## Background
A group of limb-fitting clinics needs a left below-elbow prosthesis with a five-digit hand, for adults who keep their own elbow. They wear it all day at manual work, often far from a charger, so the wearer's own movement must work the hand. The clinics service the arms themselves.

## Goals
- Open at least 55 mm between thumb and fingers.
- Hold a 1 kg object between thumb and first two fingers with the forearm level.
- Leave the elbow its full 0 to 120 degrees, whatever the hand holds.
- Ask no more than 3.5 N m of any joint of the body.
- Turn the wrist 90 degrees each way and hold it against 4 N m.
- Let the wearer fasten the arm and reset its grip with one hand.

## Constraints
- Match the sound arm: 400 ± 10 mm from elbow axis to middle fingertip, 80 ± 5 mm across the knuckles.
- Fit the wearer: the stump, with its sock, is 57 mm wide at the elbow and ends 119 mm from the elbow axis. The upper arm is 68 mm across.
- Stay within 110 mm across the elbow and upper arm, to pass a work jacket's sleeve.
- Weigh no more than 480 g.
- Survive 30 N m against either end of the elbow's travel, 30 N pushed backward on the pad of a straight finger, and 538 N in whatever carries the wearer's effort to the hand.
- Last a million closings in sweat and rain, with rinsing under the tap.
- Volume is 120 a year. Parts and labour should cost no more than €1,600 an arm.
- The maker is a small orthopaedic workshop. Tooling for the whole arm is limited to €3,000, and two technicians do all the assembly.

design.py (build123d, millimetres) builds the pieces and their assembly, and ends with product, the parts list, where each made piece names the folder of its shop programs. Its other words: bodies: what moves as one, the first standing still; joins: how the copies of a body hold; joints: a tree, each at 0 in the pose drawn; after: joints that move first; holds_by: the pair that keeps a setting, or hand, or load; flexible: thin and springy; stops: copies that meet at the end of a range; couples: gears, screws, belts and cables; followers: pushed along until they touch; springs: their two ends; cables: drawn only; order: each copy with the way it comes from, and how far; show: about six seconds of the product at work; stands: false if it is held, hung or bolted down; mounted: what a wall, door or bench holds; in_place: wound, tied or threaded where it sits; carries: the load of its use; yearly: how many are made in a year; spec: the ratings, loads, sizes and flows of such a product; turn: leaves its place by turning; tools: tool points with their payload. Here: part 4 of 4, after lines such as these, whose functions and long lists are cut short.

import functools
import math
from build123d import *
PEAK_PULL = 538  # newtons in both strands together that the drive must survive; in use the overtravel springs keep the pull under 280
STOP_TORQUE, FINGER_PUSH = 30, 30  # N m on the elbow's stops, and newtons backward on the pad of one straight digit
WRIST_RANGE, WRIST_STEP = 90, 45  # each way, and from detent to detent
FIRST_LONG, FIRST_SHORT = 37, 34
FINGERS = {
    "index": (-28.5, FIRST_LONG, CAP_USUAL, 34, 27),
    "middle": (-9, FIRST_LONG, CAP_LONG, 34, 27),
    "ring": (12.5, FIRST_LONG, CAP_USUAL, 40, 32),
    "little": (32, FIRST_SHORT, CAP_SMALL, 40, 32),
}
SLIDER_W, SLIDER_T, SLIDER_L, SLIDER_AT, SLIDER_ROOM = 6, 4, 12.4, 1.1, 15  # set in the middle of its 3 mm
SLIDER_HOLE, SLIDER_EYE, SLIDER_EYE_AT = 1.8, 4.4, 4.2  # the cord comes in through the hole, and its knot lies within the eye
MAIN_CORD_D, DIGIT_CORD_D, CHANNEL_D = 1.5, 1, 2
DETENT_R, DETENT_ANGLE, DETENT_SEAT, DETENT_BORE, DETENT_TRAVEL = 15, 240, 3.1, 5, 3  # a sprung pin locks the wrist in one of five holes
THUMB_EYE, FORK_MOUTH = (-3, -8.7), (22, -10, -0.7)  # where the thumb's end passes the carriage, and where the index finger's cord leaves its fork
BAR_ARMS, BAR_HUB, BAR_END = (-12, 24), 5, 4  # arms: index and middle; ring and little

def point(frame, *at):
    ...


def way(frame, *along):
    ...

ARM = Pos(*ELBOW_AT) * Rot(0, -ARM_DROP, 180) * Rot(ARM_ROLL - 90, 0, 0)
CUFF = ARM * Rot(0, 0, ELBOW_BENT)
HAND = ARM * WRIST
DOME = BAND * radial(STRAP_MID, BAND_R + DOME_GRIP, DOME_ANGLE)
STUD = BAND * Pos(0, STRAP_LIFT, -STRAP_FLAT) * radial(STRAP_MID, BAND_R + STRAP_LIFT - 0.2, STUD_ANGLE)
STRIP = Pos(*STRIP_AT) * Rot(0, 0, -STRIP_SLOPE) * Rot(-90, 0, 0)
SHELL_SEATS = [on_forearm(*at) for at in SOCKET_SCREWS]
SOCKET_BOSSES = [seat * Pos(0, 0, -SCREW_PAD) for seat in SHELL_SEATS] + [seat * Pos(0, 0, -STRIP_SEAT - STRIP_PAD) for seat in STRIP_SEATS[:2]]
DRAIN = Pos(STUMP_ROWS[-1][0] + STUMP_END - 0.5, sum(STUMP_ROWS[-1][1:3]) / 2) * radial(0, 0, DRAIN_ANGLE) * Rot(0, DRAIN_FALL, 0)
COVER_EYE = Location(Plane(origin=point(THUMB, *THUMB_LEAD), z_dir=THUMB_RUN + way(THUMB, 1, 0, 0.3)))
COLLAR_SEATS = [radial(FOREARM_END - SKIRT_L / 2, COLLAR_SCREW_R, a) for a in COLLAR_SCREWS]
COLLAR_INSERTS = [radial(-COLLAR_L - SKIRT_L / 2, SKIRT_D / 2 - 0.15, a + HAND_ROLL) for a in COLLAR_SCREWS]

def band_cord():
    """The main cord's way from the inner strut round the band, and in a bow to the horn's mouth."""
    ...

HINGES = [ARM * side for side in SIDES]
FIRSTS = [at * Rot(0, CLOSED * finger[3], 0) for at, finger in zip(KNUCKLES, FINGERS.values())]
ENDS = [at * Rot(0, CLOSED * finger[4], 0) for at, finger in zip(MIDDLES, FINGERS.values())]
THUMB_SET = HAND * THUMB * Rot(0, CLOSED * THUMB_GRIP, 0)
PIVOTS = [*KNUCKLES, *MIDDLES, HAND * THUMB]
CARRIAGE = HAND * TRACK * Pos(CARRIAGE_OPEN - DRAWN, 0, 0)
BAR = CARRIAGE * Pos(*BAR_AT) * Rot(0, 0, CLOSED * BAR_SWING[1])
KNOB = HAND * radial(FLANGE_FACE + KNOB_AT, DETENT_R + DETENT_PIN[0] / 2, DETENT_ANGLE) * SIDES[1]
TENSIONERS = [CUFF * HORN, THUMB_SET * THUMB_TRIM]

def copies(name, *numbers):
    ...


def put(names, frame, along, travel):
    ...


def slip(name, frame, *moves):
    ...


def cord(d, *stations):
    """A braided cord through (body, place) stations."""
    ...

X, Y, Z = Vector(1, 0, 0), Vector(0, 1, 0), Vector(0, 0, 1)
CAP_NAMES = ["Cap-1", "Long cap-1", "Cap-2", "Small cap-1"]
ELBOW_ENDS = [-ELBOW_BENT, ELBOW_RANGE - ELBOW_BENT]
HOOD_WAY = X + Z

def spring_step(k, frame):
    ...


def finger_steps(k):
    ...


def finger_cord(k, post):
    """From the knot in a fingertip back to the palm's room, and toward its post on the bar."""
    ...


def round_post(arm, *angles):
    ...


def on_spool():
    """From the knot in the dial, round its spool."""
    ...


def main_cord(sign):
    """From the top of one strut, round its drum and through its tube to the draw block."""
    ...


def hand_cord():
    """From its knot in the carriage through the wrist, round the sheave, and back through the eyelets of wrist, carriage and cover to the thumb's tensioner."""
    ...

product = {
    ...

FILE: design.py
    # No motor, board or supply: the wearer's elbow is the only source of power, and straightening it lets go.
    # The cords end in stopper knots with fused tails; these and the hand cord's stop knot are not drawn
    "cables": [
        cord(MAIN_CORD_D, *on_spool(), *main_cord(1), *main_cord(-1)[::-1], *(("cuff", point(CUFF, *(band_cord() @ (k / 20)))) for k in range(1, 21)),
             *(("cuff", point(TENSIONERS[0], 0, 0, SLIDER_AT + z)) for z in (0, SLIDER_EYE_AT))),
        cord(MAIN_CORD_D, *hand_cord()),
        cord(DIGIT_CORD_D, *finger_cord(0, BAR_ARMS[0]), ("carriage", point(CARRIAGE, *FORK_MOUTH)), *round_post(BAR_ARMS[0], 250, 215, 180, 145, 110), *finger_cord(1, BAR_ARMS[0])[::-1]),
        cord(DIGIT_CORD_D, *finger_cord(2, BAR_ARMS[1]), *round_post(BAR_ARMS[1], 255, 220, 185, 155, 125), *finger_cord(3, BAR_ARMS[1])[::-1]),
    ],
    # Finger loops are threaded, knotted and trimmed before their caps go on. The hand cord is tied with the hand open and the clevis against the spigot, then the thumb is trimmed until the tips meet.
    # The overtravel springs are pressed to length in a guide sleeve while their screw is tightened to 0.6 N m.
    # The main cord is threaded through cage and tubes on the bench. To take the hand off, the dial pays it out, and its bight lifts off the draw block.
    # Strap and pad are curled and laid in, the pad with its binding already sewn on
    "order": [
        *({"group": name, "steps": finger_steps(k)} for k, name in enumerate(FINGERS)),
        {"group": "bar", "steps": [{"put": ["Bar plate-1"]}, put("Bar pin-1", BAR, Z, 8), put(copies("Bar spacer", 1, 2, 3), BAR, Z, 8), put("Bar plate-2", BAR, Z, 8)]},
        {"group": "balancer", "steps": [{"put": ["Carriage-1"]}, put("Cord eyelet-6", CARRIAGE, X, 22), put("@bar", CARRIAGE, X, 18), put(["Bar pivot-1", "Cord post-1"], BAR, -Z, 16)]},
        {"group": "cover", "steps": [
            {"put": ["Palm cover-1"]}, put("Cord eyelet-5", HAND * COVER_EYE, -Z, 24), spring_step(8, PIVOTS[8]), put("Thumb-1", THUMB_SET, HOOD_WAY, 20),
            put("Sheave-2", THUMB_SET, -Z, 12), put(["Thumb pin-1", "Sheave pin-2"], THUMB_SET, Y, 20),
            slip("Tensioner spring-2", THUMB_SET, -X * 4, Z * 10), put("Tensioner slider-2", THUMB_SET, Z, 12), put("Tensioner screw-2", THUMB_SET, X, 18)]},
        {"group": "collar", "steps": [
            {"put": ["Collar-1"]}, put("Wrist bush-1", HAND, -X, 36), *(put(f"Insert-{k + 2}", HAND * at, Z, 8) for k, at in enumerate(COLLAR_INSERTS)),
            put(["Friction ring-1", "Detent spring-1"], HAND, X, 18), put("Detent pin-1", HAND, X, 12), put("Detent knob-1", KNOB, -Z, 10)]},
        {"group": "hand", "steps": [
            {"put": ["Palm-1"]}, put([*copies("Insert", 5, 6, 7), "Wrist eyelet-1"], HAND, -X, 10), put(copies("Small insert", 1, 2, 3, 4), HAND, -Z, 20), put(copies("Cord eyelet", 1, 2, 3, 4), HAND, -X, 8),
            *(step for k, name in enumerate(FINGERS) for step in (spring_step(k, PIVOTS[k]), put(f"@{name}", FIRSTS[k], HOOD_WAY, 20))),
            put("Knuckle axle-1", HAND, -Y, 80), put(copies("Axle clip", 1, 2), HAND, Z, 14),
            put("@balancer", CARRIAGE, -Z, 32), put(copies("Guide rod", 1, 2), CARRIAGE, -X, 70),
            *(put(CAP_NAMES[k], ENDS[k], X, 38) for k in range(4)),
            put("Spigot-1", HAND, -X, 8), put(["Stop pin-1", *copies("Flange screw", 1, 2, 3)], HAND, -X, 28),
            *(put(name, HAND, -X, 24) for name in ("@collar", "Wrist washer-1", "Wave washer-1", "Wrist washer-2", "Wrist circlip-1"))]},
        {"group": "overtravel", "steps": [
            {"put": ["Clevis-1"]}, put("Sheave-1", ARM, X, 10), put("Sheave pin-1", ARM, Z, 14),
            *(put(name, ARM, -X, 72) for name in ("Spring spacer-1", "Spring seat-1", "Inner overtravel spring-1", "Overtravel spring-1", "Spring seat-2", "Spring screw-1")), put("Keeper spring-1", ARM, X, 22), put("Draw block-1", ARM, X, 22)]},
        {"group": "socket", "steps": [{"put": ["Socket-1"]}, *(put(f"Socket insert-{k + 1}", ARM * at, Z, 8) for k, at in enumerate(SOCKET_BOSSES))]},
        {"group": "forearm", "steps": [
            {"put": ["Forearm shell-1"]}, put("Insert-1", ARM * STRIP, Z, 8), *(put(f"{name}-{k + 1}", at, side, 8) for k, at in enumerate(HINGES) for name, side in (("Barrel nut", -Z), ("Ear plate", Z))),
            put("Spring cage-1", ARM, X, 90), {"put": ["Outer guide tube-1", "Inner guide tube-1"], "in_place": "threaded"}, put("@overtravel", ARM, X, 82),
            put("@hand", ARM, X, 18), *(put(f"Collar screw-{k + 1}", ARM * at, Z, 12) for k, at in enumerate(COLLAR_SEATS)),
            put("@socket", ARM, -X, 150), put("Drain tube-1", ARM * DRAIN, Z, 20), *(put(f"{name}-{k + 1}", ARM * at, Z, 10) for k, at in enumerate(SHELL_SEATS) for name in ("Shell washer", "Shell screw")),
            put("Lower strip-1", ARM * STRIP, Z, 8), put(copies("Strip screw", 1, 2, 3), ARM * STRIP, Z, 12)]},
        {"put": ["Cuff-1"]},
        put("Stud insert-1", CUFF * STUD, Z, 8), *(put(name, CUFF, Z, 12) for name in ("Small insert-5", "Dial-1", "Dial spring-1", "Dial sleeve-1", "Dial screw-1")),
        put("Tensioner spring-1", TENSIONERS[0], -Z, 20), put("Tensioner slider-1", TENSIONERS[0], -Z, 24), put("Tensioner screw-1", TENSIONERS[0], Z, 12),
        {"put": ["Strap-1"], "in_place": "wound"}, put("Strap post-1", CUFF * DOME, -Z, 8), put("Strap screw-1", CUFF * DOME, Z, 8), put("Strap stud-1", CUFF * STUD, Z, 8),
        {"put": ["Cuff pad-1"], "in_place": "wound"}, {"put": copies("Pad binding", 1, 2), "in_place": "wound"},
        *(put(f"{name}-{k + 1}", at, side, 12) for k, at in enumerate(HINGES) for name, side in (("Elbow bush", Z), ("Thrust washer", -Z))),
        put("@forearm", CUFF, X, 40),
        *(put(f"{name}-{k + 1}", at, Z, 14) for k, at in enumerate(HINGES) for name in ("Pivot sleeve", "Elbow screw", "Hinge cap")),
        put("@cover", HAND, -Z, 30), put(copies("Small screw", 1, 2, 3, 4), HAND, -Z, 24), put("Cap-3", THUMB_SET, X, 32),
    ],
    "show": [{"move": {"elbow": ELBOW_ENDS[0]}, "seconds": 1}, {"move": {"elbow": ELBOW_ENDS[1]}, "seconds": 2}, {"move": {"elbow": 0}, "seconds": 1.2},
             {"move": {"wrist detent": DETENT_TRAVEL}, "seconds": 0.3}, {"move": {"wrist roll": -WRIST_RANGE}, "seconds": 0.8}, {"move": {"wrist roll": WRIST_STEP}, "seconds": 1},
             {"move": {"wrist roll": 0}, "seconds": 0.4}, {"move": {"wrist detent": 0}, "seconds": 0.2}],
    "tools": [{"on": "Palm-1", "at": point(HAND, 95, -5, -30), "payload_kg": 1}],
    "carries": [{"on": ["End segment-1", "Long end segment-1", "Thumb-1"], "newtons": 10}],
    "stands": False,
    "mounted": ["Cuff-1"],  # worn: the cuff is strapped to the upper arm and the stump lies in the socket
    "spec": {"grams": 480,
             "loads": [{"joint": "draw", "newtons": PEAK_PULL}, {"joint": "elbow", "newton_metres": STOP_TORQUE}, {"joint": "wrist roll", "newton_metres": 4},
                       {"on": "Long end segment-1", "newtons": FINGER_PUSH, "way": way(ENDS[1], *Z), "at": point(ENDS[1], 70 - FIRST_LONG, 0, 0)}]},
}
